**Hand-over after the customer visit: cordless pool cleaning robot**

The customer is a consumer pool brand that has its products made under contract. Its buyers own private pools and are tired of trailing a cable across the water. They want a robot that they drop in, leave alone and lift out again. The brand plans 12,000 a year.

**What it must do**
- Scrub and vacuum floor, walls and waterline of pools up to 120 m² and 2 m deep, finding its own way without a remote control.
- Run for 2 hours on one charge.
- Pass at least 12 m³/h through its filter, also when this is partly loaded.
- Hold back particles of 150 µm and larger. Take at least 5 litres of debris, up to 1 kg wet.
- Stop by itself when it is out of the water.

**Handling**
- One adult lifts it out: at most 12 kg dry, and it must shed its water within 30 seconds at the pool's edge.
- The owner empties the filter without tools and without turning the robot over.
- Stored, it fits a shelf space of 600 x 600 mm, 300 mm high.

**Charging**
- It uses the brand's present charger: 29.4 V, 2 A, with a two-pole M12 plug. A full charge takes 6 hours at most.

**Environment and safety**
- IP68 at 2 m.
- Water with up to 3 mg/l of free chlorine, or lightly salted water from electrolysis; whole summers in the sun.
- Plastics that enclose the battery and electronics meet UL 94 V-0.

**Service**
- The brand's depots swap assemblies. They don't repair electronics, and nobody there should have to open anything live.

How it is built, and who makes which piece, is open.

**Design reasoning**

## What the pool asks for

A 120 m² pool, 8 by 15 m and 2 m deep, has about 210 m² of floor and wall. At 15 m/min and a scrubbed width of 0.31 m, two hours cover 15 × 0.31 × 120 = 558 m², or over two and a half passes.

Two load cases rule the structure:

- **Wall.** The robot must be almost weightless in water, since only its own jet and suction hold it there.
- **Lift-out.** The tub holds about 16 l around the sealed unit. With 10.4 kg of robot and 1 kg of debris, the first pull on the handle is (10.4 + 1 + 16) × 9.81 ≈ 270 N.

## Moving, steering and scrubbing with the same parts

| Option | Verdict |
|---|---|
| Side tracks and a separate brush | Needs a further drive train for the brush, and the tracks take scrubbing width |
| Two full-width rollers | Both ends of a roller turn alike, so it can't steer |
| Two rollers, each split in the middle | Two motors drive, steer by skidding and scrub: chosen |

The brushes are 106 mm across and their axes 350 mm apart. Each side has one gearmotor of 1.3 N m at 85 rpm. T5 pulleys of 18 and 34 teeth give 45 rpm and 2.3 N m after losses, so 2.3 / 0.053 = 43 N at the brushes of each side. Weight in water and drag need under 10 N in all; the rest is for scrubbing and for twigs.

A 10 mm belt drives one roller of each side, and a 16 mm belt links it to the other. Each belt has an idler on an eccentric sleeve.

A plastic pulley straight on the motor shaft's flat would see an edge pressure of 3 × 1,300 / (2.65² × 16) = 35 MPa, reversing. So a sintered stainless hexagon sits on the flat, and the pulley floats on it. The pulley's journal runs in a bush in the chassis, which takes most of the belt's pull off the gearhead.

## Staying on the wall

The pump stands upright in the middle and blows straight out of the top. At 15 m³/h through 43.5 cm² of duct, the thrust is 1000 × 0.00417² / 0.00435 = 4 N. A centrifugal pump with a side outlet would give none of this thrust. I estimate 6 N with suction.

One large basket at one end would push the pump some 90 mm off centre, and one roller would keep only a quarter of the thrust. Two baskets, one on either side of the pump, keep it central.

Two large foam floats of about 0.35 l each, between chassis and shell, together lift nearly 7 N. Without them the robot would weigh nearly twice what jet and suction press. With them alone it would still weigh 4 to 5 N under water and need a friction of 5 / 6 = 0.8 on the wall, which wet tiles hardly give. So two small ones of 0.1 l each lie on the tub's floor, at the ends of the sealed unit, and take off nearly 2 N more. The 2 to 3 N that remain are there to make the robot sink. All four floats sit low, so that the lower roller isn't peeled off the wall.

The handle is also a float, with about 0.9 l of air. Its right stud slides 108 mm along a slot, so the handle can lie askew either way and make the robot drift along the waterline.

## Water in, dirt kept, water out

Water enters two slots of 236 x 20 mm, whose lips reach down to 13 mm above the floor. It lifts a rubber flap in each basket and crosses about 1,970 cm² of mesh with 100 µm openings. At 35 % open, the speed through the cloth is 0.00417 / 0.069 = 0.06 m/s.

The impeller's pitch is 29 mm. At 2,700 rpm it would sweep 45 × 0.029 × 0.00435 × 3,600 = 20 m³/h without slip. I expect 16 with clean baskets and 14 with dirty ones.

Out of the pool, two flaps under the tub open. Their slots total 13 cm², so the tub drains in 2 × 0.016 / (0.6 × 0.00133 × 2.0) = 20 s. Suction shuts them in use.

Each lid swings 98° and its basket lifts out. A rib under the shut lid holds the basket down.

## One dry box

Separate motor pods would need leads through the water, with a gland at each end. Instead both gearmotors, the pump motor, battery and board share one box, and no cable crosses a moving joint. All leads end in plugs inside it, keyed so that only the two alike gearmotors share a type.

- **Battery.** The charger's 29.4 V means seven cells in series. Three in parallel, of 3.2 Ah each, give 25.9 × 9.6 = 249 Wh; at 90 W that is 2.8 h, and 2.2 h once they are down to 80 % capacity. Cells of 2.6 Ah would last only 1.8 h by then, and two of 3.2 Ah in parallel only 1.8 h when new.
- **Seals.** Each shaft has two lip seals. The cover's 3.5 mm cord is squeezed by 26 % under 14 screws.
- **Heat.** The pump motor's 19 W leave through an aluminium cap in the pump's own stream.
- **Safety.** Two electrodes tell the board when the robot is out of the water.

The gearmotor shafts end 171 mm from the middle, inside the tub's end walls. So the finished, leak-tested box can be lowered in, and the pulleys reach it from outside.

## Materials and processes at 12,000 a year

| Pieces | Material | Process and what it asks |
|---|---|---|
| Shell, lids, deck, latches, rails, handle, centre rings | ASA, for the sun | Injection moulding; slides for side openings |
| Chassis, roller tubes | ABS | Injection moulding; slides at the chassis' end walls |
| Box and cover; battery clamp | PC-ABS V0; ABS V0 | Injection moulding; seal seats without draft |
| Baskets, inlets | PP | Injection moulding, the baskets over die-cut polyester mesh |
| Bushes, idlers, tube plugs, pulley flanges, handle studs | Acetal | Injection moulding; run wet, without grease |
| Pulleys, idler sleeves, impeller | PP-GF30 | Injection moulding; little swelling in water |
| Brushes | TPE | Injection moulding in four jaws |
| Pump cap | Aluminium A380 | Die casting, powder coated, seats bored |
| Drive hubs | Stainless steel | Sintering |
| Axles | Stainless 316 | Cut from bar |
| Flaps, inlet seals | EPDM, foam | Die cutting |
| Box gasket | EPDM | Rubber moulding |
| Foam floats | Closed-cell foam | Foamed in a shut mould |

Motors, battery, belts, shaft seals, switch, socket and screws are bought.

## Axle and handle under the full robot

Standing full of water, each roller half carries 67 N at mid-length, 87 mm inside its bush, and the 9.5 mm axle keeps the two halves in line. That bends the axle with 67 × 87 / 85 = 69 MPa; annealed 316 yields at 205. In a fall, ribs of the chassis catch the centre ring after 1.5 mm.

In the handle's narrow grip, 270 N give 135 × 195 / 2,670 = 10 MPa; ASA yields at some 40. Arms, studs and their seats bear the same pull and have yet to be worked out.

## Building and servicing it

1. Fit seals, switch, socket, battery, motors and board to the box; plug in all leads, close it and test it for leaks.
2. Glue the small foam floats into the chassis and lower the box in between them. Add bushes, rollers, centre rings and axles, then the large foam floats, hubs, belts, motor pulleys and idlers. Only then screw the box down, once the pulleys have centred it.
3. Lower the shell with its latches and right arm, and screw on the rails.
4. Add swivel, deck, baskets, lids, float and left arm.

A depot exchanges the whole box. The price of this is that deck, rails, shell and motor pulleys come off first, also for a worn battery.

## Check against the brief

| Target | Verdict |
|---|---|
| Floor, walls, waterline, 120 m² | Area met by calculation; climbing not yet sure, as it needs a friction of 3 / 6 = 0.5 with empty baskets and 8 / 6 = 1.3 with 1 kg of wet sand, and to be tested, as is navigation, whose program is still to be written |
| 2 h | Met by calculation: 2.8 h when new, and 25.9 × 9.6 × 0.8 / 90 = 2.2 h at 80 % capacity; to be tested |
| 12 m³/h | To be tested; 14 expected with dirty baskets |
| 150 µm; 5 l, 1 kg | Cloth of 100 µm, but leakage past the foam seals is to be tested; volume met, over 6 l; that rim and floor bear 1 kg is to be worked out |
| Stops out of water | Electrodes provided; to be tested once the controller is programmed |
| 12 kg dry | Met: 10.4 kg; whether one adult manages the first pull of 270 N is open, and if not, the drains must grow |
| Drained in 30 s | 20 s calculated for clean cloth; to be tested with loaded baskets |
| Emptied from above, no tools | Met |
| 600 x 600 x 300 mm | Met: about 515 x 500 x 248 mm, handle folded |
| Charger, 6 h | M12 socket fitted; time not shown: 9.6 / 2 = 4.8 h leaves 1.2 h for the tail, which the charging diode lengthens; to be worked out from the cells' charging curve |
| IP68 at 2 m | To be tested |
| Chlorine, salt, sun | To be tested |
| V-0 round live parts | Met by the grades of box and cover, if listed V-0 at the 2.25 mm under the panel seals; that of the bought charging socket is to be checked |
| Swapped, not opened | Met |

Weak spots, all still open:

- **Wall grip.** 3 N of weight on 6 N of pressure needs a friction of 0.5, before drag. 1 kg of wet sand adds some 5 N and asks for 8 / 6 = 1.3, so the pump needs more thrust, or the buyer must say with how much debris the robot has to climb. The robot may have to climb more slowly. A grip test of the brushes has to show that wet tiles give more than 0.5, and a weighing under water that the robot still sinks.
- **Pump torque.** I expect 0.176 N m with dirty baskets, against a rating of 0.18. If it measures higher, the impeller needs less pitch or the pump a stronger motor.
- **Belts.** They are set to 25 N a run. Above 50 N of pull, or 0.7 N m at the motor, the slack run goes loose. The rated 1.3 N m pulls 91 N, so the idlers must be set to at least 46 N a run, the load on bushes and gearheads worked out for that, and tooth jump must be tested.
- **Corrosion.** The pump cap has bare metal at the mouth of its seal seat, and acetal dislikes chlorine. Both need long soak tests; the mouth must be coated after boring, and the acetal pieces need another plastic if they fail.

design.py (build123d, millimetres) builds the pieces and their assembly, and ends with product, the parts list, where each made piece names the folder of its shop programs. Its other words: bodies: what moves as one, the first standing still; joins: how the copies of a body hold; joints: a tree, each at 0 in the pose drawn; after: joints that move first; holds_by: the pair that keeps a setting, or hand, or load; stops: copies that meet at the end of a range; couples: gears, screws, belts and cables; rolls: how it runs on the floor; cables: drawn only; order: each copy with the way it comes from, and how far; show: about six seconds of the product at work; comes_out: pulls right out; along: threaded on before the wire is fixed; in_place: wound, tied or threaded where it sits; limbs: a latch, tab or flap that bends as part of its piece; carries: the load of its use; yearly: how many are made in a year; spec: the ratings, loads, sizes and flows of such a product; drives: what moves each axis. Part 1 of 3:

FILE: design.py
"""Cordless pool cleaning robot: two split brush rollers, two top-loading filter baskets, a sealed drive unit and a float handle."""
import functools
import math

from build123d import *


SIDES = (1, -1)
CORNERS = [(a, b) for a in SIDES for b in SIDES]
UP, DOWN, RIGHT, LEFT = (0, 0, 1), (0, 0, -1), (1, 0, 0), (-1, 0, 0)
DRAFT = 0.6  # the least draft of a moulded face, in degrees
SLOPE = math.tan(math.radians(DRAFT))
SHUT_OFF = 4  # the lean of an edge along which a mould's halves shut on each other
CORNER_R, THIN_CORNER_R, ROOT_R = 1.5, 1.2, 0.8  # inside corners between walls of 3 and of 2.5, and at the roots of ribs and bosses

# Thread-forming screws: size, pilot hole, clearance hole, boss
SMALL, SMALL_PILOT, SMALL_CLEAR, SMALL_BOSS = 2.9, 2.3, 3.5, 6.4
MEDIUM, MEDIUM_PILOT, MEDIUM_CLEAR, MEDIUM_BOSS = 3.5, 2.8, 4.2, 8
LARGE, LARGE_PILOT, LARGE_CLEAR = 4.2, 3.3, 4.8
M4, M4_CLEAR, M4_L, WASHER_T, WIDE_WASHER_T = 4, 4.5, 12, 1, 1.25

# Rollers; their lengths are counted from the robot's middle
AXLE_Y, AXLE_Z, AXLE_D, AXLE_BORE, AXLE_END, AXLE_CHAMFER = 175, 53, 3 / 8 * IN, 9.8, 232.1, 0.8
BRUSH_R, BRUSH_IN, BRUSH_OUT, SLEEVE_T, BRUSH_BORE = 53, 15.1, 170.3, 2.6, 56.6
FIN_ROWS, FINS_IN_ROW, FIN_GAP, FIN_ROOT, FIN_TIP = 24, 5, 2.3, 2.2, 1.2
STUDS_IN_FIN, STUD_R, STUD_ROOT_L, STUD_ROOT_W, STUD_TIP = 3, 48, 3.4, 2.8, 2
TUBE_D, TUBE_BORE, TUBE_IN, TUBE_FLANGE_D, TUBE_FLANGE_IN, TUBE_OUT = 58, 54.2, 14.9, 63, 170.5, 173
KEY_W, KEY_H = 5, 1.4  # two ribs that drive the brush
HEX_AF, HEX_IN, HEX_PLAY = 24, 153, 0.25  # the hexagon that drives the tube
PLUG_IN, PLUG_OUT, TUBE_LEAD = 12.9, 26, 0.5  # the chamfer that leads the plug in and clears its root
RING_D, RING_W, RING_HUB_W = 102, 24, 25
SADDLE_X, SADDLE_GAP = 9, 1.5  # ribs that catch the centre ring before its axle yields
JOURNAL_D, BUSH_BORE, BUSH_D, BUSH_FLANGE_D, BUSH_IN, BUSH_SEAT, BUSH_OUT, BUSH_PRESS = 36, 36.05, 41, 56, 173.4, 186.5, 188, 0.06

# Belts and pulleys, T5
PITCH, GROOVE_DEPTH, GROOVE_TOP, GROOVE_FOOT, PITCH_LINE, BELT_T = 5, 1.3, 3.2, 1.8, 0.42, 1.1
ROLLER_TEETH, MOTOR_TEETH = 34, 18
DRIVE_BELT_X, DRIVE_BELT_W, LINK_BELT_X, LINK_BELT_W = 189, 10, 202.5, 16
PULLEY_IN, PULLEY_MID, PULLEY_OUT, MID_FLANGE_D, FLANGE_D, FLANGE_T, FLANGE_SCREW_R = 188.4, 199.5, 219.8, 60, 57.6, 2.2, 19.6
MOTOR_Z, MOTOR_JOURNAL_D = 107, 20
HUB_AF, HUB_IN, HUB_L, HUB_PLAY, HUB_WASHER_D, PULLEY_LEDGE = 12, 154.8, 16, 0.1, 15, 170.2  # the metal hexagon between motor shaft and pulley
DRIVE_BUSH_BORE, DRIVE_BUSH_D, DRIVE_BUSH_FLANGE_D, DRIVE_BUSH_IN = 20.25, 25, 33, 181
# An idler bears on the back of each belt. Its eccentric sleeve changes the belt's path by 4, and is set to some 25 N a run
IDLER_D, IDLER_BORE, IDLER_PLAY, IDLER_WASHER_D = 30, 24.2, 0.3, 20
ECCENTRIC_D, ECCENTRIC_L, THROW, DIAL_D, DIAL_T, NOTCHES, NOTCH_W, NOTCH_DEPTH = 24, 20, 5, 40, 2, 24, 2, 2.5
IDLER_POSTS = {"drive": ((181.5, -60, 106), 45), "link": ((199.5, 50, 41), 210)}  # on the right: where the sleeve's foot stands, and the angle to which it is set

# Rails
POST_Y, POST_Z, POST_D, POST_END = 105, 60, 9.5, 206
RAIL_IN, RAIL_OUT, RAIL_H, RAIL_WALL, RAIL_EDGE_R = 221, 235, 64, 2.5, 7
RAIL_BOSS_D, RAIL_RECESS_D, RAIL_SOCKET_IN = 13.6, 8.8, 222.4

# Shell
SHELL_WALL, SHELL_Z = 3, 91
SHELL_ROWS = [(SHELL_Z, 225, 204, 45), (170, 220, 198, 49), (250, 207, 186, 60)]  # height, half width, half length, corner radius
END_BOW_R, SIDE_BOW_R = 2000, 2800
RIM_Z, RIM_R, SHOULDER_R = 242, 620, 6.5  # from the side the rim is an arc
FACET_X, FACET_LEAN = 200, 13  # the flat on either side, where it meets the rim
REBATE, LEDGE_T, LEDGE_W, LID_GAP, HINGE_BAY = 2, 2.2, 4, 0.7, 33
ARCH_X, ARCH_Z, ARCH_R, ARCH_LEAN, LEG_R = 173, 145, 26, 3, 7
BUTTON_Z, BUTTON_W, BUTTON_H, BUTTON_R, BUTTON_GAP = 187, 43, 39, 13, 0.6
SIDE_SCREW_Z, SIDE_SEAT_X, SIDE_SEAT_T, SIDE_RECESS_D = 230, 192.1, 2.6, 7.8
SLOT_L, SLOT_H, SWIVEL_SLOT_L = 124, 15.6, 25
TAB_X, TAB_T, TAB_W, TAB_NOTCH = 221.25, 2.6, 26, 2.85  # the tabs that the rails hold

# Lids and latches
LID_Z, LID_WALL, LID_EDGE_R, LID_DRAFT = 247.5, 2.8, 4, 1.5
LID_BACK, LID_FRONT, LID_BACK_X, LID_FRONT_X, LID_CORNER_R, LID_CUT_R, LID_BLEND_R = 22, 181, 191.5, 197.5, 36, 42, 9
HINGE_Y, HINGE_Z, HINGE_R, HINGE_X, LUG_W, EAR_H, HINGE_PLAY = 19, 234, 4.2, 163, 20, 14.6, 0.5
EARS = [(HINGE_X + s * (LUG_W / 2 + HINGE_PLAY + w / 2), w) for s, w in ((-1, 21), (1, 13))]  # x, width
HINGE_PIN_D, HINGE_PIN_L, LUG_BORE, HINGE_WINDOW_Z, LID_SWING, BRIDGE_Z = 3, 40, 2.95, 240, 98, 236
LID_NOTCHES = [(126.5, 9, 5, 20), (111, 24, 3.5, 4.5)]  # x, width, depth, height
CATCH_W, CATCH_TOP, TONGUE_W, TONGUE_Z, SLIT_W, SLIT_DEPTH, SLIT_TOP = 33, 217.5, 34, 207.6, 1.2, 0.6, 217.5
BARB_W, BARB_Z, BARB_H, BARB_L, BARB_PLAY = 20, 211.6, 3.8, 3, 0.8
LEAF_Y, LEAF_T, LEAF_W, LEAF_Z, LATCH_W, LATCH_LOW, LATCH_SWING = 188.4, 2.4, 34, 163, 88, 152.5, 4
LATCH_SCREW_X, LATCH_SCREW_Y, LATCH_SEAT_Z, LATCH_FOOT_T, LATCH_LUG_H = 33.5, 182.3, 202, 2.5, 8

# Deck and outlet
DECK_Z, DECK_T, DECK_X, DECK_Y, DECK_SCREW_X, DECK_SCREW_Y = 227, 2.8, 187, 57, 181.5, 44
DUCT_D, DUCT_MOUTH_D, DUCT_Z, GRILLE_Z, VANE_H, VANE_T, VANES, GRILLE_HUB_D, DIMPLE_D = 76, 81, 191, 221, 4.8, 1.3, 20, 23, 4
VENT_X, VENT_Y, VENT_W, VENT_H, LID_VENT_Z = 80, 28, 3, 2, 242.5  # air leaves lids and tub by these gaps, so that the robot sinks

# Chassis
FLOOR_Z, FLOOR_T, FLOOR_EDGE_R, SHELF_Z, SHELF_T, SHELF_Y = 18, 3, 3.5, 148, 3, 195
TUB_TOP = DECK_Z - DECK_T
TUB_OUTSIDE = [(116, FLOOR_Z), (117, 70), (146.5, 112), (147, SHELF_Z + SHELF_T), (146.2, TUB_TOP)]
TUB_INSIDE = [(113, FLOOR_Z + FLOOR_T), (114, 71), (143.1, 112.6), (144.1, TUB_TOP)]
TUB_X, TUB_INNER_X, CHEEK_X, CHEEK_Y, TUB_CORNER_Z = 177.4, 173.3, 175, 186, 220
BEARING_BOSS_D, SHROUD_END, WING_Y, WING_END = 62, 198.6, 145, 191
POST_AT, BUFFER_POST_D, BUFFER_POST_Z, BUFFER_D, BUFFER_H, BUFFER_SEAT_Z, BUFFER_SQUEEZE = 160, 18, 218, 12, 10, 211, 2
INLET_Y, INLET_L, INLET_W, INLET_WALL, INLET_LIP, INLET_COLLAR_H = 85, 236, 20, 2.5, 5, 4
INLET_SEAL_T, INLET_SEAL_W, INLET_SEAL_FITTED = 8, 8, 5.8
SEAT_Z = FLOOR_Z + FLOOR_T + INLET_SEAL_FITTED
DRAIN_X, DRAIN_SCREW_Y, DRAIN_SCREW_PITCH, DRAIN_FLAP_L, DRAIN_FLAP_W, FLAP_T = 52, 19, 30, 54, 48, 1
FLAP_COLLAR_D, FLAP_COLLAR_H, FLAP_HOLE, FLAP_WASHER_T = 5.2, 0.8, 5.5, 0.8  # a flap's screws seat on collars, and squeeze it by a fifth
WELL_X, WELL_D, WELL_MOUTH_D, WELL_GAP = 118, 35, 58, 0.15  # finger wells for the switch and the charging socket
TRIM_L, TRIM_H, TRIM_T, TRIM_Y, TRIM_Z, TRIM_PEG_Y, TRIM_PEG_D = 120, 90, 34, 81, 130, 35, 8  # the floats sit low, so that both rollers stay on a wall
END_FLOAT_X, END_FLOAT_W, END_FLOAT_L, END_FLOAT_H = 160.2, 22, 110, 48  # between finger well and end wall, under the gearmotors' shafts

# Baskets
BASKET_IN, BASKET_OUT, BASKET_X, BASKET_RIM_W, BASKET_WALL, RIM_GAP = 49, 146, 177, 13, 2.2, 0.1
BASKET_TOP, BASKET_FALL = 235, 6  # the rim's height at its inner edge, and its fall outward in degrees
BASKET_FOOT = (63.5, 106, 161)  # inner and outer wall and half length, at the floor
WINDOW_COLUMNS, WINDOW_TIERS = [(4.5, 68), (77, 150)], [(46, 146), (156, 212)]
MULLIONS = [0, *[s * (WINDOW_COLUMNS[0][1] + WINDOW_COLUMNS[1][0]) / 2 for s in SIDES]]
MESH_T, MESH_LAP, END_POST_W, STRIP_W, STRIP_T = 0.3, 4, 8.5, 8, 1.2
MULLION_RIB_T, MULLION_RIB_H, MULLION_RIB_Y = 2.2, 10, 58.8  # ribs behind the mullions; under suction the inner ones lean on the sealed unit's cover
GUIDE_L, GUIDE_T, GUIDE_Z, GUIDE_INSET = 10.8, 1.8, 216.5, 3  # ribs under the rim that centre the basket in the tub
CHIMNEY_L, CHIMNEY_W, CHIMNEY_H, CHIMNEY_WALL, CHIMNEY_SCREW_X = 276, 31, 30, 2, 132.6
INLET_FLAP_L, INLET_FLAP_SCREWS, INLET_TIE_W = 244, (-105, -35, 35, 105), 8

# Sealed unit
BOX_Z, BOX_TOP, BOX_WALL, BOX_X, BOX_Y, BOX_CORNER_R = 31, 135, 3.4, 133.5, 39.8, 9  # BOX_X and BOX_Y: the room, at its floor
BOX_FLOOR = BOX_Z + BOX_WALL
BOX_FEET = [(a * 92, b * 28) for a, b in CORNERS]
GASKET_X, GASKET_Y, GASKET_R, CORD, GASKET_GROOVE_W, GASKET_GROOVE_H = 140, 46.3, 15, 3.5, 4.6, 2.6
COVER_T, COVER_X, COVER_Y, COVER_RIB_T, COVER_RIB_H = 3.3, 152, 58, 2.5, 12
COVER_STATIONS = (62, 124)
COVER_SCREWS = [(x, s * 53.6) for x in (0, *[a * x for x in COVER_STATIONS for a in SIDES]) for s in SIDES] + [(a * 147.4, b * 28) for a, b in CORNERS]
SHAFT_D, SHAFT_FLAT, SHAFT_L, SHAFT_FLAT_L, MOTOR_PILOT_D, MOTOR_PILOT_H, MOTOR_PCD = 8, 7, 37, 16.5, 18, 2, 38
SEAL_D, SEAL_W, SEAL_BOSS_D, SEAL_BOSS_H, SEAL_SHOULDER, SEAL_LEAD = 22, 7, 28, 18, 2.5, 1.2  # shaft seals 8 x 22 x 7, DIN 3760
PILOT_BORE = MOTOR_PILOT_D + 0.1
MOTOR_FACE_X, MOTOR_PAD_T, GEARBOX_D, GEARBOX_L, GEARMOTOR_D, GEARMOTOR_L = 134, 4.3, 45, 36, 38, 91
TOWER_D, TOWER_TOP, TOWER_BORE, CAP_D, CAP_T, CAP_SCREW_R, CAP_SCREWS = 88, 165, 63, 94, 3, 52, 6
CAP_RING_D, CAP_CORD, CAP_GROOVE_W, CAP_GROOVE_H = 71, 2.5, 3.5, 1.9
PUMP_FACE_Z = TOWER_TOP + CAP_GROOVE_H
PUMP_D, PUMP_L = 57, 60
IMPELLER_D, IMPELLER_HUB_D, IMPELLER_Z, IMPELLER_H, BLADES, BLADE_SWEEP, BLADE_RISE, BLADE_T, BLADE_EDGE, BLADE_Z = 73.6, 15.5, 188, 19, 3, 96, -7.8, 2, 1, 199
CELL_D, CELL_L, PACK_X, PACK_Y, PACK_H = 18.6, 65, 103, 34, 38
PAD_T, PAD_FITTED, CLAMP_T, CLAMP_SCREW_X, CLAMP_SCREW_Y, CLAMP_SEAT_Z = 3, 2, 2.5, 110.5, 29, 56
PAD_X, PAD_L, PAD_W = 92, 16, 64
CLAMP_Z = BOX_FLOOR + PACK_H + PAD_FITTED
BOARD_L, BOARD_W, BOARD_T, BOARD_Z, BOARD_HOLE = 80, 74, 1.6, 83, 3.2
BOARD_SCREWS = [(a * 35.5, b * 32.5) for a, b in CORNERS]
# The board's plugs: where pin 1 lies, the angle at which the pins run on, and their pitch (XT30, JST VH, XH and PH). Only the two gearmotors share a plug, and they share its pin-out
PLUGS = {"battery": (-11, -31, 0, 5), "switch": (16, -31, 0, 3.96), "charger": (-20, -31, 180, 2.5), "pump": (-6, 31, 0, 3.96),
         "right motor": (35, -6.25, 90, 2.5), "left motor": (-35, 6.25, -90, 2.5), "electrodes": (-20, 31, 180, 2), "lamp": (35, -24, 90, 2.5)}
SWITCH_D, SOCKET_D, SWITCH_L, SOCKET_L, SWITCH_THREAD, SOCKET_THREAD, TAG_Y, TAG_H = 16, 12, 23, 19, 9, 14, 3, 5
LAMP_PINS = [(4.6, y) for y in (-2.5, 0, 2.5)]
PANEL_FLANGE, PANEL_FLANGE_T, PANEL_NUT_T, PANEL_CORD, PANEL_GROOVE_W, PANEL_GROOVE_H = 6, 3, 3, 1.5, 2.1, 1.15  # their hexagon is so much wider than their thread
CHARGE_CAP_MOUTH, CHARGE_CAP_END = BOX_WALL + PANEL_NUT_T + 0.5, 20.5  # the charging cap's ends, under the box's floor
ELECTRODES = [(-92, s * 29) for s in SIDES]
TERMINAL_T, TERMINAL_L, TERMINAL_D = 0.8, 14, 3.2

# Handle; lengths run along the arm from the pivot
PIVOT_Z, SWIVEL_X, PEG_D = 202, 186, 9
HANDLE_DROP, HANDLE_SKEW = 15.2, 1.2  # degrees under level, and askew, as it lies folded
HANDLE_SWING, SKEW_SWING = 204.2, 7.8
ARM_L, ARM_R, ARM_TIP_R, ARM_WALL = 258, 27, 25, 2.6
ARM_OUT, ARM_BOW_AT, ARM_BOW_R, ARM_DOME_R = 247.5, 75, 2600, 170
ARM_INSIDE = [(-40, 219.8), (140, 224.4), (295, 213)]  # along the arm, and out from the robot's middle
ARM_SCREWS = [(62, 231), (140, 232), (205, 230.5)]  # along the arm, and where the cover's boss seats
NECK_D, SPIGOT_D, STUD_SHOULDER, STUD_END, STUD_PLAY, SLIDER_HEAD_D, SLIDER_HEAD_X = 15, 9.5, 231, 238, 0.3, 24, 202.4
ARM_COLLAR_D, ARM_COLLAR_X = 20, 217.5
STUB_AT, STUB_W, STUB_H, STUB_END, FLOAT_SCREW_X = 246, 32, 14, 184, 195
FLOAT_ROWS = [(0, 252, 289, 18), (52, 251, 289, 18), (75, 240, 289, 22), (110, 208, 288, 32), (203, 205, 287, 34), (210, 211, 281, 28)]  # x, inner edge, outer edge, half thickness
FLOAT_WALL, FLOAT_CHAMFER, FLOAT_BULKHEAD_X = 2.6, 10, 179
WELD_AT, WELD_W, WELD_H = 0.6, 0.7, 0.4  # the energy director, in from the float's edge


# Features that many pieces share; each works on the piece being built

def facing(at, way):
    """A work plane whose x lies level."""
    return Plane(at, x_dir=(0, 1, 0) if abs(way[0]) > 0.9 else (1, 0, 0), z_dir=way)


def peg(at, way, d, length, draft=DRAFT, mode=Mode.ADD):
    """A round boss that starts d across and narrows by its draft."""
    with Locations(facing(at, way)):
        foot = (Align.CENTER, Align.CENTER, Align.MIN)
        if draft:
            Cone(d / 2, d / 2 - length * math.tan(math.radians(draft)), length, align=foot, mode=mode)
        else:
            Cylinder(d / 2, length, align=foot, mode=mode)


def hole(at, way, d, length, draft=0):
    peg(at, way, d, length, draft, Mode.SUBTRACT)


def pilot(at, way, d, length):
    """The tapered hole in which a screw forms its thread; it is d across some 6 deep."""
    hole(at, way, d + 12 * SLOPE, length, DRAFT)


def drafted(outline, at, way, length, angle=DRAFT, mode=Mode.ADD):
    """An outline set down at a point and drawn out along way; it narrows by its draft."""
    with BuildPart() as feature:
        extrude(outline, length, dir=UP)
        if angle:
            draft(feature.faces().sort_by(Axis.Z)[1:-1], Plane.XY, angle)
    add(feature.part.moved(Location(facing(at, way))), mode=mode)


def pad(at, way, w, h, length, r=0, draft=DRAFT, mode=Mode.ADD):
    """A rib or block, w by h with corners r, that narrows by its draft."""
    with BuildSketch() as outline:
        RectangleRounded(w, h, r) if r else Rectangle(w, h)
    drafted(outline.sketch, at, way, length, draft, mode)


def pocket(at, way, w, h, length, r=0, draft=DRAFT):
    pad(at, way, w, h, length, r, draft, Mode.SUBTRACT)


def profile(plane, corners):
    """A sketch through corners (u, v); one with a third number is rounded to that radius."""
    with BuildSketch(plane) as outline:
        Polygon(*[corner[:2] for corner in corners], align=None)
        for u, v, radius in (corner for corner in corners if len(corner) == 3):
            fillet(outline.vertices().sort_by_distance((u, v))[0], radius)
    return outline.sketch


def prism(plane, corners, start, end, mode=Mode.ADD):
    """An outline on a plane, drawn out from start to end along its normal."""
    extrude(profile(plane.offset(start), corners), end - start, dir=plane.z_dir, mode=mode)


def lathe(corners, mode=Mode.ADD):
    """An outline of (radius, height) turned about z."""
    revolve(profile(Plane.XZ, corners), Axis.Z, mode=mode)


def inside_corners(part, where=lambda middle: True):
    """The sharp inside edges of the piece being built, chosen by where their middle lies."""
    sides = {}
    for face in part.faces():
        for edge in face.edges():
            sides.setdefault(edge, []).append((edge, face))
    corners = ShapeList()
    for (edge, first), (_, second) in (pair for pair in sides.values() if len(pair) == 2):
        if where(middle := edge @ 0.5) and first.normal_at(middle).cross(second.normal_at(middle)).dot(edge % 0.5) < -0.5:
            corners.append(edge)
    return corners


def level(value, *levels):
    return any(abs(value - other) < 0.01 for other in levels)


def both_ways(half):
    """The whole of an outline that is symmetric about its second axis."""
    return [*half, *[(-u, *rest) for u, *rest in reversed(half) if u]]


def polar(radius, count, start=0):
    return [(radius * math.cos(a := math.radians(start + 360 * k / count)), radius * math.sin(a)) for k in range(count)]


def tip_radius(teeth):
    return teeth * PITCH / (2 * math.pi) - PITCH_LINE


def track(teeth, start, end):
    """The toothed track of a T5 pulley, drafted from its flange at start."""
    tip, slack = tip_radius(teeth), abs(end - start) * SLOPE
    with BuildPart() as groove:
        for z, more in ((start, 0), (end, slack)):
            with BuildSketch(Plane.XY.offset(z)):
                top, foot = GROOVE_TOP / 2 + 0.7 * more, GROOVE_FOOT / 2 + 0.7 * more
                Polygon((0.2 - more, top), (-GROOVE_DEPTH - more, foot), (-GROOVE_DEPTH - more, -foot), (0.2 - more, -top), align=None)
        loft()
    with BuildPart() as wheel:
        peg((0, 0, start), UP if end > start else DOWN, 2 * tip, abs(end - start))
        with PolarLocations(tip, teeth):
            add(groove.part, mode=Mode.SUBTRACT)
    return wheel.part


def flatted(z, play=0.0):
    """The outline of a motor shaft at its flat."""
    with BuildSketch(Plane.XY.offset(z)) as outline:
        Circle(SHAFT_D / 2 + play)
        with Locations((SHAFT_FLAT - SHAFT_D / 2 + play, 0)):
            Rectangle(SHAFT_D, 2 * SHAFT_D, align=(Align.MIN, Align.CENTER), mode=Mode.SUBTRACT)
    return outline.sketch


def shaft_socket(start, end):
    """The bore for a motor shaft, tight at its floor."""
    drafted(flatted(0, 0.03 + (end - start) * SLOPE), (0, 0, start), UP, end - start, mode=Mode.SUBTRACT)


def hexagon(across, turn=0):
    with BuildSketch() as outline:
        RegularPolygon(across / 2, 6, major_radius=False, rotation=turn)
    return outline.sketch


# Shell

@functools.cache
def crown(z, reach=260):
    """All that lies under an arc concentric with the rim, whose top is at z."""
    radius = RIM_R + z - RIM_Z
    low = z - radius + math.sqrt(radius ** 2 - reach ** 2)
    with BuildPart() as part:
        with BuildSketch(Plane.YZ):
            with BuildLine():
                ThreePointArc((-reach, low), (0, z), (reach, low))
                Polyline((reach, low), (reach, 0), (-reach, 0), (-reach, low))
            make_face()
        extrude(amount=reach, both=True)
    return part.part


def shell_plan(z, half_w, half_l, corner):
    """The shell's outline at one height: four shallow arcs with round corners."""
    x, y = half_w - half_l ** 2 / (2 * SIDE_BOW_R), half_l - half_w ** 2 / (2 * END_BOW_R)
    with BuildSketch(Plane.XY.offset(z)) as plan:
        with BuildLine():
            for s in SIDES:
                ThreePointArc((s * x, -s * y), (s * half_w, 0), (s * x, s * y))
                ThreePointArc((s * x, s * y), (0, s * half_l), (-s * x, s * y))
        make_face()
        fillet(plan.vertices(), corner)
    return plan.sketch


@functools.cache
def shell_body(inset=0.0, top_inset=0.0):
    """The shell's skin as one solid, or the room inside it."""
    lean = math.radians(FACET_LEAN)
    with BuildPart() as part:
        loft([shell_plan(z, w - inset, l - inset, r - inset) for z, w, l, r in SHELL_ROWS])
        facet = [(FACET_X - inset / math.cos(lean) + (RIM_Z - z) * math.tan(lean), z) for z in (0, 260)]
        prism(Plane.XZ, both_ways(facet), -260, 260, Mode.INTERSECT)
        add(crown(RIM_Z - top_inset), mode=Mode.INTERSECT)
        fillet(part.faces().sort_by(Axis.Z)[-1].edges(), SHOULDER_R - inset)
    return part.part


def lid_plan(z, grow=0.0, whole=False):
    """The outline of the front lid, or of the opening for both."""
    back = 0 if whole else -LID_BACK + grow
    front_y = -LID_FRONT - grow + LID_FRONT_X ** 2 / (2 * END_BOW_R)
    side = [(LID_FRONT_X + grow, front_y), (LID_BACK_X + grow, -LID_BACK + grow), *([(LID_BACK_X + grow, 0)] if whole else [])]
    with BuildSketch(Plane.XY.offset(z)) as plan:
        with BuildLine():
            Polyline(*side, *[(-x, y) for x, y in reversed(side)])
            ThreePointArc((-side[0][0], front_y), (0, -LID_FRONT - grow), side[0])
        make_face()
        fillet(plan.vertices().filter_by(lambda v: v.Y < back - 2 * LID_BACK), LID_CORNER_R + grow)
        if whole:
            mirror(about=Plane.XZ)
    return plan.sketch


@functools.cache
def arch():
    """The opening for the brushes, through both ends of the shell."""
    foot = ARCH_X + LEG_R + 2
    top_x = ARCH_X - (ARCH_Z - SHELL_Z) * math.tan(math.radians(ARCH_LEAN))
    with BuildPart() as part:
        with BuildSketch(Plane.XZ) as outline:
            Polygon(*both_ways([(foot, SHELL_Z - 5), (foot, SHELL_Z - 0.5), (ARCH_X, SHELL_Z - 0.5), (top_x, ARCH_Z)]), align=None)
            fillet(outline.vertices().group_by(Axis.Y)[-1], ARCH_R)
            fillet(outline.vertices().filter_by(lambda v: abs(abs(v.X) - ARCH_X) < 0.01), LEG_R)
        extrude(amount=260, both=True)
    return part.part


@functools.cache
def side_openings(s):
    """What passes through one side wall: the handle's slot, a screw recess and the holes of two tabs."""
    inward = (-s, 0, 0)
    with BuildPart() as part:
        pad((s * 240, 0, PIVOT_Z), inward, (SLOT_L if s > 0 else SWIVEL_SLOT_L) + 0.8, SLOT_H + 0.8, 240 - FACET_X, 5.5)
        peg((s * 240, 0, SIDE_SCREW_Z), inward, SIDE_RECESS_D + 0.9, 240 - SIDE_SEAT_X - SIDE_SEAT_T)
        peg((s * 240, 0, SIDE_SCREW_Z), inward, MEDIUM_CLEAR, 240 - SIDE_SEAT_X + 1, 0)
        for b in SIDES:
            peg((s * 240, b * POST_Y, POST_Z), inward, RAIL_BOSS_D + 0.5, 240 - TAB_X + TAB_T, 0)
    return part.part


@functools.cache
def button_opening(s):
    with BuildPart() as part:
        pad((0, s * 215, BUTTON_Z), (0, -s, 0), BUTTON_W + 2 * BUTTON_GAP + 0.4, BUTTON_H + 2 * BUTTON_GAP + 0.4, 215 - LEAF_Y + 3, BUTTON_R + BUTTON_GAP)
    return part.part


@functools.cache
def make_shell():
    flange = REBATE + LEDGE_T
    with BuildPart() as fittings:
        for s in SIDES:
            # The side screw's seat hangs from the rim
            seat = [(s * (SIDE_SEAT_X + t), SIDE_SCREW_Z + z) for t, z in ((0, -6), (SIDE_SEAT_T - 6 * SLOPE, -6), (SIDE_SEAT_T + 12 * SLOPE, 12), (0, 12))]
            prism(Plane.XZ, seat, -7, 7)
        for a, b in CORNERS:  # the latches hang under the rim that the lids close on
            peg((a * LATCH_SCREW_X, b * LATCH_SCREW_Y, LATCH_SEAT_Z + 12), DOWN, SMALL_BOSS + 0.3, 12)
            pad((a * LATCH_SCREW_X, b * (LATCH_SCREW_Y + 6), LATCH_SEAT_Z + 12), DOWN, 2, 8, 12)
            pilot((a * LATCH_SCREW_X, b * LATCH_SCREW_Y, LATCH_SEAT_Z), UP, SMALL_PILOT, 8.4)
        add(shell_body(SHELL_WALL / 2, flange - 1), mode=Mode.INTERSECT)
    with BuildPart() as rebate:
        extrude(lid_plan(190, LID_GAP, whole=True), 60, dir=UP)
        add(crown(RIM_Z - REBATE), mode=Mode.SUBTRACT)
    with BuildPart() as part:
        add(shell_body())
        add(shell_body(SHELL_WALL, flange), mode=Mode.SUBTRACT)
        add(rebate.part, mode=Mode.SUBTRACT)
        extrude(lid_plan(190, LID_GAP - LEDGE_W, whole=True), 60, dir=UP, mode=Mode.SUBTRACT)
        pocket((0, 0, 226), UP, 2 * (LID_BACK_X + LID_GAP) - 0.1, 2 * HINGE_BAY, 20, draft=0)  # room for the lids' heels
        pocket((0, 0, 200), UP, TONGUE_W + 3, 2 * (LID_FRONT + LID_GAP) + 1.4, 20, draft=0)  # and for their tongues
        add(fittings.part)
        add(arch(), mode=Mode.SUBTRACT)
        for a, b in CORNERS:  # tabs
            with BuildSketch() as tab:
                Rectangle(TAB_T, TAB_W, rotation=-a * b * math.degrees(POST_Y / SIDE_BOW_R))
            drafted(tab.sketch, (a * TAB_X, b * POST_Y, SHELL_Z), DOWN, SHELL_Z - POST_Z + 12)
        for s in SIDES:
            add([side_openings(s), button_opening(s)], mode=Mode.SUBTRACT)
    return part.part


# Lids, latches and deck

@functools.cache
def lid_body(inset=0.0):
    """The front lid's skin as one solid, or the room inside it; both reach down past its edge."""
    foot = 200
    grow = (RIM_Z - REBATE - 12 - foot) * math.tan(math.radians(LID_DRAFT)) - inset
    with BuildPart() as part:
        with BuildSketch() as plan:
            add(lid_plan(0, grow))
            Circle(LID_CUT_R - grow, mode=Mode.SUBTRACT)
            fillet(plan.vertices().filter_by(lambda v: math.hypot(v.X, v.Y) < LID_CUT_R + LID_WALL), LID_BLEND_R + grow)
        drafted(plan.sketch, (0, 0, foot), UP, LID_Z + 2 - foot, LID_DRAFT)
        add(crown(LID_Z - inset), mode=Mode.INTERSECT)
        fillet(part.faces().sort_by(SortBy.AREA)[-2:].sort_by(Axis.Z)[-1].edges(), LID_EDGE_R - inset)
        for s in SIDES:
            for x, w, depth, h in LID_NOTCHES:
                pad((s * x, -LID_BACK, LID_Z + 2), DOWN, w + 2 * inset + 0.4, 2 * (depth + inset), h + 2.5 + inset, draft=LID_DRAFT, mode=Mode.SUBTRACT)
    return part.part


@functools.cache
def under_lid():
    """All that lies below the lid's edge."""
    with BuildPart() as part:
        add(crown(RIM_Z - REBATE + 0.02))
        pocket((0, 0, 260), DOWN, 2 * (LID_BACK_X - LID_WALL), 2 * (LID_CUT_R + 7), 260 - HINGE_Z + HINGE_R, draft=4)  # the heel
        pocket((0, -LID_FRONT - 10, 230), DOWN, TONGUE_W + 2 * (230 - TONGUE_Z) * math.tan(math.radians(SHUT_OFF)), 40, 230 - TONGUE_Z, draft=SHUT_OFF)  # the tongue
        for s in SIDES:
            pad((s * HINGE_X, -LID_BACK, HINGE_Z - 10), UP, LUG_W + 2 * HINGE_PLAY + 1.2, 24, HINGE_WINDOW_Z - HINGE_Z + 10, draft=3)
            x, _, depth, _ = LID_NOTCHES[0]  # a slot in the deep notch lets the air out of the crown
            pad((s * x, -LID_BACK - depth, HINGE_Z - 10), UP, VENT_W + 1.6, 10.8, LID_VENT_Z - HINGE_Z + 10, draft=3.2)
    return part.part


def tongue_slit(s):
    """It marks off the tongue, and is blind, so that the skirt still stiffens the lid."""
    with BuildPart() as part:
        pad((s * (TONGUE_W / 2 + SLIT_W), SLIT_DEPTH - LID_FRONT - 0.3, (BARB_Z + SLIT_TOP) / 2), (0, -1, 0), SLIT_W, SLIT_TOP - BARB_Z, 6, draft=0)
    return part.part


def basket_top(y):
    return BASKET_TOP - (abs(y) - BASKET_IN) * math.tan(math.radians(BASKET_FALL))


@functools.cache
def make_lid():
    rib_w, rib_l = 2 * BASKET_X - BASKET_RIM_W, BASKET_OUT - BASKET_IN - BASKET_RIM_W
    middle = -(BASKET_IN + BASKET_OUT) / 2
    with BuildPart() as inside:
        # The rib that holds the basket down, and the boss that meets the buffer
        pad((0, middle, LID_Z), DOWN, rib_w + 2, rib_l + 2, 30, 5)
        pocket((0, middle, LID_Z - 30), UP, rib_w - 1.2, rib_l - 1.2, 30, 3.5)
        prism(Plane.YZ, [(-y, basket_top(y) + RIM_GAP) for y in (30, 150)] + [(-150, 200), (-30, 200)], -200, 200, Mode.SUBTRACT)
        for s in SIDES:  # gaps that let the air out of it
            pocket((s * VENT_X, -BASKET_IN - BASKET_RIM_W / 2, LID_Z - 30), UP, VENT_W + 0.5, 10, 30)
        peg((0, -POST_AT, 230), DOWN, 10, 230 - (BUFFER_SEAT_Z + BUFFER_H - BUFFER_SQUEEZE))
        hole((0, -POST_AT, 210), UP, 6.6, 20, DRAFT)
        add(crown(LID_Z - LID_WALL / 2), mode=Mode.INTERSECT)
    with BuildPart() as ears:
        for x, w in EARS:
            for s in SIDES:
                pad((s * x, -HINGE_Y - 0.5, HINGE_Z - HINGE_R), UP, w, 2 * HINGE_R + 1, EAR_H)
        fillet(ears.edges().filter_by(Axis.X).group_by(Axis.Z)[-1].group_by(Axis.Y)[-1], 3)
    with BuildPart() as part:
        add(lid_body())
        add(lid_body(LID_WALL), mode=Mode.SUBTRACT)
        add(under_lid(), mode=Mode.SUBTRACT)
        add(inside.part)
        add(ears.part)
        for s in SIDES:
            for x, w in EARS:  # the hinge ears are cored from below
                pocket((s * x, -HINGE_Y - 2.3, HINGE_Z - HINGE_R), UP, w - 4.6, 9.6, EAR_H - 2.6)
            hole((s * LID_NOTCHES[0][0], -HINGE_Y, HINGE_Z), (s, 0, 0), HINGE_PIN_D + 0.2, 70)
            add(tongue_slit(s), mode=Mode.SUBTRACT)
        pocket((0, -LID_FRONT - 5, BARB_Z - BARB_PLAY + (BARB_H + 0.2) / 2), (0, 1, 0), BARB_W + 2, BARB_H + 0.2, 9, draft=0)  # the barb's window
    return part.part


BUTTON_TOP, STEM_Y = BUTTON_Z + BUTTON_H / 2, LID_WALL + 0.4 - LID_FRONT


@functools.cache
def make_latch():
    """The front button with its catch, on a folded leaf spring that hangs from the shell."""
    back, top, leg = LEAF_T - LEAF_Y, BUTTON_TOP, BUTTON_W / 2 + 1.5
    lug_top = BUTTON_Z + LATCH_LUG_H / 2
    stop = POST_AT + BUFFER_POST_D / 2 + (BUFFER_POST_Z - lug_top) * SLOPE + (lug_top - LEAF_Z) * math.sin(math.radians(LATCH_SWING)) - 0.03
    with BuildPart() as hollow:
        pad((0, back + 1, BUTTON_Z), (0, -1, 0), BUTTON_W - 5.6, BUTTON_H - 5.6, 20, BUTTON_R - 2.8)
        add(shell_body(SHELL_WALL, REBATE + LEDGE_T), mode=Mode.INTERSECT)
        fillet(hollow.faces().sort_by(Axis.Y)[0].edges(), THIN_CORNER_R)
    with BuildPart() as lug:  # it meets the buffer's post at the end of the stroke
        for w, h in ((10, 1.7), (1.7, LATCH_LUG_H)):
            pad((0, back - 10, BUTTON_Z), (0, 1, 0), w, h, 10 - back - stop)
        add(shell_body(SHELL_WALL / 2, REBATE + LEDGE_T), mode=Mode.INTERSECT)
    with BuildPart() as ridges:
        for k, w in enumerate((12, 13, 14)):
            pad((0, back - 3, top - 5 - 5.5 * k), (0, -1, 0), w, 1.5, 12, 0.6, draft=0)
        add(shell_body().moved(Location((0, -0.7, 0))), mode=Mode.INTERSECT)
    with BuildPart() as part:
        pad((0, back, BUTTON_Z), (0, -1, 0), BUTTON_W, BUTTON_H, 16, BUTTON_R)
        add(shell_body(), mode=Mode.INTERSECT)
        add(ridges.part)
        # Leaf, legs and feet are one plate
        with BuildSketch(Plane.XZ.offset(-back)) as plate:
            Polygon(*both_ways([(LATCH_W / 2, LATCH_LOW), (LATCH_W / 2, LATCH_SEAT_Z), (leg, LATCH_SEAT_Z), (leg, LEAF_Z - 1), (LEAF_W / 2, LEAF_Z - 1), (LEAF_W / 2, BUTTON_Z - 10)]), align=None)
            fillet(plate.vertices().filter_by(lambda v: v.Y < LEAF_Z), 2.8)
        extrude(amount=LEAF_T)
        toe = 4 - LATCH_SCREW_Y
        foot = [(back, LATCH_SEAT_Z), (back, LATCH_SEAT_Z - LATCH_FOOT_T - 0.04), (toe, LATCH_SEAT_Z - LATCH_FOOT_T + 0.04), (toe, LATCH_SEAT_Z)]
        for s in SIDES:
            prism(Plane.YZ, foot, *sorted((s * leg, s * LATCH_W / 2)))
            hole((s * LATCH_SCREW_X, -LATCH_SCREW_Y, LATCH_SEAT_Z), DOWN, SMALL_CLEAR, LATCH_FOOT_T + 0.1)
        fillet(inside_corners(part, lambda p: abs(p.X) > leg and level(p.Y, back)), ROOT_R)
        add(hollow.part, mode=Mode.SUBTRACT)
        add(lug.part)
        # The bridge under the lid's tongue, the catch, and its barb with a lead-in
        neck = BUTTON_W / 2 - BUTTON_R + 3
        for y, half, low, high in ((back, neck + 0.1, top - 2.7, top), (STEM_Y, neck, top - 2.6, top + 0.2)):
            with BuildSketch(Plane.XZ.offset(-y)):
                Polygon(*both_ways([(half, low), (half, high)]), align=None)
        loft()
        prism(Plane.XZ, both_ways([(neck, top - 2.6), (neck, top + 0.6), (CATCH_W / 2, top + 3), (CATCH_W / 2, CATCH_TOP)]), -STEM_Y - 2.6, -STEM_Y)
        prism(Plane.YZ, [(STEM_Y, BARB_Z + BARB_H), (STEM_Y - BARB_L, BARB_Z + 0.6), (STEM_Y - BARB_L, BARB_Z), (STEM_Y, BARB_Z)], -BARB_W / 2, BARB_W / 2)
    return part.part


def deck_hollow(p):
    """Inside the grille's hub, the bridges and the hinge lugs, which are cored from below."""
    return math.hypot(p.X, p.Y) < GRILLE_HUB_D / 2 - 1 or abs(abs(p.X) - HINGE_X) < LUG_W / 2 - 2 and abs(p.Y) < HINGE_Y + 2 and TUB_TOP < p.Z < HINGE_Z


@functools.cache
def make_deck():
    duct, mouth, vane_z = DUCT_D / 2, DUCT_MOUTH_D / 2, GRILLE_Z - VANE_H
    with BuildPart() as vane:
        with BuildSketch() as curved:
            with BuildLine(mode=Mode.PRIVATE):
                spine = ThreePointArc(*[polar(r, 1, a)[0] for r, a in ((GRILLE_HUB_D / 2 - 1, 0), (25, 5), (duct + 0.8, 21))])
            SlotArc(spine, VANE_T)
        drafted(curved.sketch, (0, 0, vane_z), UP, VANE_H - 0.3, 1)
    with BuildPart() as part:
        pad((0, 0, TUB_TOP), UP, 2 * DECK_X, 2 * DECK_Y, DECK_T, 3, draft=1)
        for s in SIDES:
            pad((0, s * (DECK_Y - 2), TUB_TOP), DOWN, 2 * TUB_INNER_X - 2, 2, 11)
            for y in (15, -15):  # stiffening ribs
                pad((s * 108, y, TUB_TOP), DOWN, 126, 1.8, 8)
            pad((s * (DECK_X - 1.5), 0, TUB_TOP), DOWN, 3, 2 * DECK_SCREW_Y - 14, TUB_TOP - PIVOT_Z - NECK_D / 2 - 1)
        fillet(inside_corners(part), ROOT_R)
        for s in SIDES:
            # The boss of the side screw, and under it the peg for the handle's swivel, at both ends so that the deck fits either way round
            with BuildSketch(Plane.YZ.offset(s * SIDE_SEAT_X)):
                with Locations((0, SIDE_SCREW_Z)):
                    Circle(MEDIUM_BOSS / 2 - 0.2)
                    Trapezoid(MEDIUM_BOSS - 0.2, SIDE_SCREW_Z - TUB_TOP, 89, align=(Align.CENTER, Align.MAX))
            extrude(amount=-s * 14)
            pilot((s * SIDE_SEAT_X, 0, SIDE_SCREW_Z), (-s, 0, 0), MEDIUM_PILOT, 12.5)
            peg((s * SWIVEL_X, 0, TUB_TOP), DOWN, PEG_D + 0.3, TUB_TOP - PIVOT_Z + NECK_D / 2 - 3)
            peg((s * SWIVEL_X, 0, PIVOT_Z - NECK_D / 2 + 3), DOWN, PEG_D - 0.3, 2, 30)
            pad((s * (SWIVEL_X - 0.1), 0, TUB_TOP), DOWN, 2 * (SIDE_SEAT_X - SWIVEL_X) - 0.2, 2.4, TUB_TOP - PIVOT_Z - NECK_D / 2 - 1)
            hole((s * SWIVEL_X, 0, PIVOT_Z - NECK_D / 2), UP, 3.6, TUB_TOP - PIVOT_Z + NECK_D / 2 + 1, DRAFT)
            # The bridge on which the open lids lean, and a rib from it to the boss
            pad((s * HINGE_X, 0, DECK_Z), UP, LUG_W - 0.4, 2 * (HINGE_Y - 3), BRIDGE_Z - DECK_Z)
            pad((s * (HINGE_X + LUG_W / 2 + 2.5), 0, DECK_Z), UP, 8, 3.6, SIDE_SCREW_Z + 3 - DECK_Z)
            pocket((s * HINGE_X, 0, TUB_TOP), UP, LUG_W - 5.6, 25.6, BRIDGE_Z - DECK_T - TUB_TOP)
        for a, b in CORNERS:
            with BuildSketch(Plane.YZ.offset(a * HINGE_X)):
                with Locations((b * HINGE_Y, HINGE_Z)):
                    Circle(HINGE_R - 0.4)
                    Trapezoid(2 * (HINGE_R - 0.4) + 0.24, HINGE_Z - DECK_Z, 89, align=(Align.CENTER, Align.MAX))
            extrude(amount=LUG_W / 2, both=True)
            pocket((a * HINGE_X, b * HINGE_Y, TUB_TOP), UP, LUG_W - 4.6, 3.4, HINGE_Z - HINGE_PIN_D - TUB_TOP)
            hole((a * (HINGE_X + 20), b * HINGE_Y, HINGE_Z), (-a, 0, 0), LUG_BORE, 40)
            hole((a * DECK_SCREW_X, b * DECK_SCREW_Y, TUB_TOP), UP, MEDIUM_CLEAR, DECK_T)
        # The duct round the impeller, and the sunken grille
        lathe([(0, DUCT_Z), (duct + 2.6, DUCT_Z), (duct + 2.95, GRILLE_Z - 1), (mouth + 2.6, TUB_TOP + 1), (0, TUB_TOP + 1)])
        lathe([(0, DUCT_Z), (duct + 1.4, DUCT_Z), (duct + 0.25, DUCT_Z + 2), (duct, vane_z), (duct + 0.1, GRILLE_Z), (mouth, DECK_Z), (0, DECK_Z)], Mode.SUBTRACT)
        with PolarLocations(0, VANES):
            add(vane.part)
        peg((0, 0, vane_z), UP, GRILLE_HUB_D, VANE_H, 1)
        hole((0, 0, vane_z), UP, GRILLE_HUB_D - 4.4, VANE_H - 2.4, 1)
        hole((0, 0, GRILLE_Z), DOWN, DIMPLE_D, 0.6, 45)
        fillet(inside_corners(part, lambda p: level(p.Z, TUB_TOP) and math.hypot(p.X, p.Y) < mouth + 3), THIN_CORNER_R)
        fillet(inside_corners(part, deck_hollow), ROOT_R)
    return part.part


# Chassis

def bush_boss(y, z, d):
    """A boss on the end wall into which a bush is pressed, with two notches that keep it from turning."""
    peg((TUB_X, y, z), RIGHT, d + 5.8, BUSH_SEAT - TUB_X)
    pocket((BUSH_SEAT, y, z), LEFT, d + 7, 4.4, 4)


def idler_post(foot, y, z):
    """The post for an idler's sleeve, the ring that this stands on, and the key that holds its setting."""
    high = foot - TUB_X
    peg((TUB_X, y, z), RIGHT, ECCENTRIC_D + 2, high)
    hole((foot, y, z), LEFT, ECCENTRIC_D - 3, high, DRAFT)
    pad((TUB_X, y + DIAL_D / 2 - 3.7, z), RIGHT, 8.6, NOTCH_W + 0.6, high)
    pad((foot, y + DIAL_D / 2 - NOTCH_DEPTH / 2 + 0.15, z), RIGHT, NOTCH_DEPTH - 0.1, NOTCH_W - 0.2, DIAL_T - 0.3, draft=0)
    peg((TUB_X, y, z), RIGHT, POST_D + 2 * high * SLOPE, high + ECCENTRIC_L - 0.3)
    pilot((foot + ECCENTRIC_L - 0.3, y, z), LEFT, LARGE_PILOT, high + ECCENTRIC_L - 4)


@functools.cache
def end_fittings():
    """What stands out from the right end wall of the chassis; the left one carries the same, turned end for end."""
    with BuildPart() as part:
        for b, end in zip(SIDES, (SHROUD_END, BUSH_OUT)):
            at = (TUB_X, b * AXLE_Y, AXLE_Z)
            peg(at, RIGHT, BEARING_BOSS_D, end - TUB_X)
            hole((end, b * AXLE_Y, AXLE_Z), LEFT, BEARING_BOSS_D - 4.6, end - TUB_X, DRAFT)
            for turn in (30, 90, 150):
                with BuildSketch() as web:
                    Rectangle(BEARING_BOSS_D - 3, 1.8, rotation=turn)
                drafted(web.sketch, at, RIGHT, BUSH_SEAT - TUB_X - 1)
            bush_boss(b * AXLE_Y, AXLE_Z, BUSH_D)
            peg((TUB_X, b * POST_Y, POST_Z), RIGHT, POST_D, POST_END - TUB_X)
            peg((TUB_X, TRIM_Y + b * TRIM_PEG_Y, TRIM_Z), RIGHT, TRIM_PEG_D, 20)
            hole((TUB_X + 20, TRIM_Y + b * TRIM_PEG_Y, TRIM_Z), LEFT, TRIM_PEG_D - 4, 20, DRAFT)
            pad((TUB_X, b * WING_Y, (SHELF_Z + TUB_CORNER_Z) / 2), RIGHT, 2.4, TUB_CORNER_Z - SHELF_Z, WING_END - TUB_X)
            # A boss for a deck screw
            with BuildSketch(Plane.XY.offset(TUB_TOP)) as boss:
                with Locations((DECK_SCREW_X, b * DECK_SCREW_Y)):
                    Circle(MEDIUM_BOSS / 2)
                    with Locations((-2.5, 0)):
                        Rectangle(5, MEDIUM_BOSS)
            extrude(boss.sketch, 14, dir=DOWN)
            pilot((DECK_SCREW_X, b * DECK_SCREW_Y, TUB_TOP), DOWN, MEDIUM_PILOT, 12)
        bush_boss(0, MOTOR_Z, DRIVE_BUSH_D)
        for foot, _ in IDLER_POSTS.values():
            idler_post(*foot)
        pad((TUB_X, 0, PIVOT_Z - NECK_D / 2 - 1.9), RIGHT, 24, 2.8, 14)  # a ledge under the handle's swivel
    return part.part


@functools.cache
def end_openings():
    """What enters that wall: the seats of three bushes, the rail screws' holes and two vents."""
    with BuildPart() as part:
        peg((BUSH_SEAT, 0, MOTOR_Z), LEFT, DRIVE_BUSH_D - BUSH_PRESS, 14)
        for b in SIDES:
            peg((BUSH_SEAT, b * AXLE_Y, AXLE_Z), LEFT, BUSH_D - BUSH_PRESS, 14)
            peg((POST_END, b * POST_Y, POST_Z), LEFT, LARGE_PILOT + 12 * SLOPE, POST_END - TUB_X + 1)
            pad((TUB_X, b * VENT_Y, TUB_TOP), DOWN, 10, VENT_W, VENT_H, draft=0)
    return part.part


def well(s, wall=0.0):
    """A funnel that leaves the fingers room round the switch or the charging cap."""
    with BuildPart() as part:
        with Locations((s * WELL_X, 0, FLOOR_Z)):
            Cone(WELL_MOUTH_D / 2 + wall, WELL_D / 2 + wall, BOX_Z - WELL_GAP - FLOOR_Z, align=(Align.CENTER, Align.CENTER, Align.MIN))
    return part.part

def chassis_root(p):
    """Where the wings, the loaded posts and bosses, the wells and the inlets' lips and collars stand on the tub."""
    x, y = abs(p.X), abs(p.Y)
    if level(x, TUB_X):
        return WING_Y - 2 < y < WING_Y - 1 if p.Z > SHELF_Z else y < DRIVE_BUSH_D or p.Z < POST_Z + POST_D and y < POST_Y + POST_D
    if level(p.Z, FLOOR_Z, FLOOR_Z + FLOOR_T):
        return y > INLET_Y - INLET_W or math.hypot(x - WELL_X, y) < WELL_MOUTH_D / 2 + 1
    return level(p.Z, SHELF_Z + SHELF_T) and x < BUFFER_POST_D and y > POST_AT - BUFFER_POST_D / 2


@functools.cache
def make_chassis():
    floor, shelf = FLOOR_Z + FLOOR_T, SHELF_Z + SHELF_T
    with BuildPart() as room:
        prism(Plane.YZ, both_ways(TUB_INSIDE), -TUB_X, TUB_X)
        prism(Plane.XZ, both_ways([(TUB_INNER_X, floor), (TUB_INNER_X + 1.8, TUB_TOP)]), -TUB_X, TUB_X, Mode.INTERSECT)
        fillet(room.edges().filter_by(lambda e: not level(e.center().Z, TUB_INSIDE[1][1], TUB_TOP)), CORNER_R)
    with BuildPart() as cheek:
        with BuildSketch(Plane.YZ.offset(TUB_X)):
            low = AXLE_Z - BEARING_BOSS_D / 2
            Polygon((115, low), (AXLE_Y, low), (CHEEK_Y, AXLE_Z), (CHEEK_Y - 1, shelf), (145.5, shelf), (145, 112), (115.5, 70), align=None)
            with Locations((AXLE_Y, AXLE_Z)):
                Circle(BEARING_BOSS_D / 2)
        extrude(amount=-5)
        prism(Plane.XZ, [(160, low), (CHEEK_X, low), (CHEEK_X - 1.2, shelf), (160, shelf)], -260, 260, Mode.SUBTRACT)
        mirror(about=Plane.XZ)
        mirror(about=Plane.YZ)
    with BuildPart() as part:
        prism(Plane.YZ, both_ways(TUB_OUTSIDE), -TUB_X, TUB_X)
        fillet(part.edges().group_by(Axis.Z)[0], FLOOR_EDGE_R)
        with BuildSketch(Plane.XY.offset(SHELF_Z)):  # the roofs over the brushes
            with BuildLine():
                for s in SIDES:
                    ThreePointArc((s * TUB_X, s * (CHEEK_Y + 1)), (0, s * SHELF_Y), (-s * TUB_X, s * (CHEEK_Y + 1)))
                    Line((s * TUB_X, CHEEK_Y + 1), (s * TUB_X, -CHEEK_Y - 1))
            make_face()
        extrude(amount=SHELF_T)
        add(cheek.part)
        for a, b in CORNERS:
            pad((a * SADDLE_X, b * (AXLE_Y - 13), SHELF_Z), DOWN, 2.6, 42, SHELF_Z - AXLE_Z - RING_D / 2 - SADDLE_GAP)
        fillet(inside_corners(part, lambda p: p.Z > AXLE_Z - BEARING_BOSS_D / 2 + 1), CORNER_R)
        add(room.part, mode=Mode.SUBTRACT)
        peg((0, 0, FLOOR_Z), DOWN, 7, INLET_LIP, 5)  # the stub of the sprue, cut level with the inlets' lips
        for s in SIDES:
            prism(Plane.YZ, [(s * DECK_Y, TUB_TOP), (s * 150, TUB_CORNER_Z), (s * 150, TUB_TOP + 1), (s * DECK_Y, TUB_TOP + 1)], -180, 180, Mode.SUBTRACT)
            # The post that carries the lid's buffer
            peg((0, s * POST_AT, shelf), UP, BUFFER_POST_D + 1.4, BUFFER_POST_Z - shelf)
            pad((0, s * (POST_AT - 11), shelf), UP, 2.6, 7.4, 58)
            hole((0, s * POST_AT, SHELF_Z), UP, BUFFER_POST_D - 4, BUFFER_SEAT_Z - 2.5 - SHELF_Z, DRAFT)
            hole((0, s * POST_AT, BUFFER_POST_Z), DOWN, BUFFER_D - 0.6, BUFFER_POST_Z - BUFFER_SEAT_Z, DRAFT)
            # The inlet with its collar and the lip that takes the suction down to the floor, finger well and drain slots
            pad((0, s * INLET_Y, floor), UP, INLET_L + 2 * INLET_WALL, INLET_W + 2 * INLET_WALL, INLET_COLLAR_H, 4 + INLET_WALL)
            pad((0, s * INLET_Y, FLOOR_Z), DOWN, INLET_L + 3 * INLET_WALL, INLET_W + 3 * INLET_WALL, INLET_LIP, 7, draft=20)
            pocket((0, s * INLET_Y, FLOOR_Z - INLET_LIP), UP, INLET_L, INLET_W, INLET_LIP + FLOOR_T + INLET_COLLAR_H, 4, draft=1)
            add(well(s, FLOOR_T + 0.6))
            add(well(s), mode=Mode.SUBTRACT)
            for k in range(3):
                pocket((s * DRAIN_X, s * (4 - 10 * k), FLOOR_Z), UP, DRAIN_FLAP_L - 14, 6, FLOOR_T, 2, draft=3)
        for a, b in CORNERS:
            at = (a * DRAIN_X + b * DRAIN_SCREW_PITCH / 2, a * DRAIN_SCREW_Y)
            peg((*at, floor), UP, SMALL_BOSS, 8.2)
            peg((*at, FLOOR_Z), DOWN, FLAP_COLLAR_D, FLAP_COLLAR_H)
            pilot((*at, FLOOR_Z - FLAP_COLLAR_H), UP, SMALL_PILOT, 10.4)
        for at in BOX_FEET:  # cups that locate the sealed unit
            peg((*at, floor), UP, MEDIUM_BOSS + 5.2, 2.5)
            hole((*at, floor), UP, MEDIUM_BOSS + 1, 2.5)
            hole((*at, FLOOR_Z), UP, MEDIUM_CLEAR + 0.4, FLOOR_T)
        add([end * end_fittings() for end in ENDS])
        add([end * end_openings() for end in ENDS], mode=Mode.SUBTRACT)
        fillet(inside_corners(part, chassis_root), ROOT_R)
    return part.part


@functools.cache
def make_trim_float():
    """Closed-cell foam between chassis and shell."""
    with BuildPart() as part:
        pad((0, 0, 0), UP, TRIM_L, TRIM_H, TRIM_T, 10, draft=2)
        fillet(part.edges().group_by(Axis.Z)[-1], 3)
        for s in SIDES:
            hole((s * TRIM_PEG_Y, 0, 0), UP, TRIM_PEG_D - 0.4, 22, DRAFT)
    return part.part


@functools.cache
def make_end_float():
    """Closed-cell foam on the tub's floor; all four floats leave the flooded robot 2 to 3 N heavy under water."""
    with BuildPart() as part:
        pad((0, 0, 0), UP, END_FLOAT_W, END_FLOAT_L, END_FLOAT_H, 8, draft=2)
        fillet(part.edges().group_by(Axis.Z)[-1], 3)
    return part.part


@functools.cache
def make_drain_flap():
    with BuildPart() as part:
        with BuildSketch():
            RectangleRounded(DRAIN_FLAP_L, DRAIN_FLAP_W, 5)
            with Locations((0, DRAIN_SCREW_Y - 1)), GridLocations(DRAIN_SCREW_PITCH, 0, 2, 1):
                Circle(FLAP_HOLE / 2, mode=Mode.SUBTRACT)
        extrude(amount=FLAP_T)
    return part.part


def inlet_seal_outline(grow):
    return INLET_L + 2 * (INLET_WALL + grow), INLET_W + 2 * (INLET_WALL + grow), 4 + INLET_WALL + grow


@functools.cache
def make_inlet_seal():
    """Soft open-cell foam between chassis and basket, which takes up the basket's scatter in height."""
    with BuildPart() as part:
        with BuildSketch():
            RectangleRounded(*inlet_seal_outline(INLET_SEAL_W))
            RectangleRounded(*inlet_seal_outline(0), mode=Mode.SUBTRACT)
        extrude(amount=INLET_SEAL_T)
    return part.part


@functools.cache
def make_rail():
    """Built about its outer face, with z pointing into the robot and y down."""
    depth = RAIL_OUT - RAIL_IN
    with BuildPart() as room:
        with BuildSketch() as mouth:
            SlotCenterToCenter(2 * AXLE_Y, RAIL_H - 2 * RAIL_WALL)
        drafted(mouth.sketch, (0, 0, depth), DOWN, depth - RAIL_WALL, 2)
        fillet(room.edges().group_by(Axis.Z)[0], RAIL_EDGE_R - RAIL_WALL)
    with BuildPart() as part:
        with BuildSketch() as outline:
            SlotCenterToCenter(2 * AXLE_Y, RAIL_H)
        drafted(outline.sketch, (0, 0, depth), DOWN, depth, 2)
        fillet(part.edges().group_by(Axis.Z)[0], RAIL_EDGE_R)
        add(room.part, mode=Mode.SUBTRACT)
        for x in (-60, 0, 60):  # ribs
            pad((x, 0, RAIL_WALL - 0.5), UP, 1.5, RAIL_H - 12, 6)
        for s in SIDES:
            peg((s * POST_Y, AXLE_Z - POST_Z, 1), UP, RAIL_BOSS_D + 0.2, RAIL_OUT - POST_END - 1)
            hole((s * POST_Y, AXLE_Z - POST_Z, 0), UP, RAIL_RECESS_D + 0.2, RAIL_OUT - POST_END - RAIL_WALL, DRAFT)
            hole((s * POST_Y, AXLE_Z - POST_Z, 0), UP, LARGE_CLEAR, RAIL_OUT - POST_END)
            peg((s * AXLE_Y, 0, 1), UP, AXLE_D + 4.6, RAIL_OUT - RAIL_SOCKET_IN - 1)
            hole((s * AXLE_Y, 0, RAIL_OUT - RAIL_SOCKET_IN), DOWN, AXLE_BORE, RAIL_OUT - RAIL_SOCKET_IN - RAIL_WALL, DRAFT)
            pocket((s * POST_Y, -RAIL_H / 2, depth), DOWN, TAB_W + 1.5, 10, TAB_NOTCH)  # a notch for the shell's tab
        fillet(inside_corners(part, lambda p: level(p.Z, RAIL_WALL) and abs(p.X) > POST_Y - RAIL_BOSS_D), ROOT_R)
    return part.part


# Rollers and belt drive; z is the distance from the robot's middle

def tube_keys(play, start, end, mode):
    root, top = TUBE_D / 2 - 1.2, TUBE_D / 2 + KEY_H + play
    for s in SIDES:
        prism(Plane.XY, [(-KEY_W / 2 - play, s * root), (KEY_W / 2 + play, s * root), (KEY_W / 2 - 0.5 + play, s * top), (0.5 - KEY_W / 2 - play, s * top)], start, end, mode)
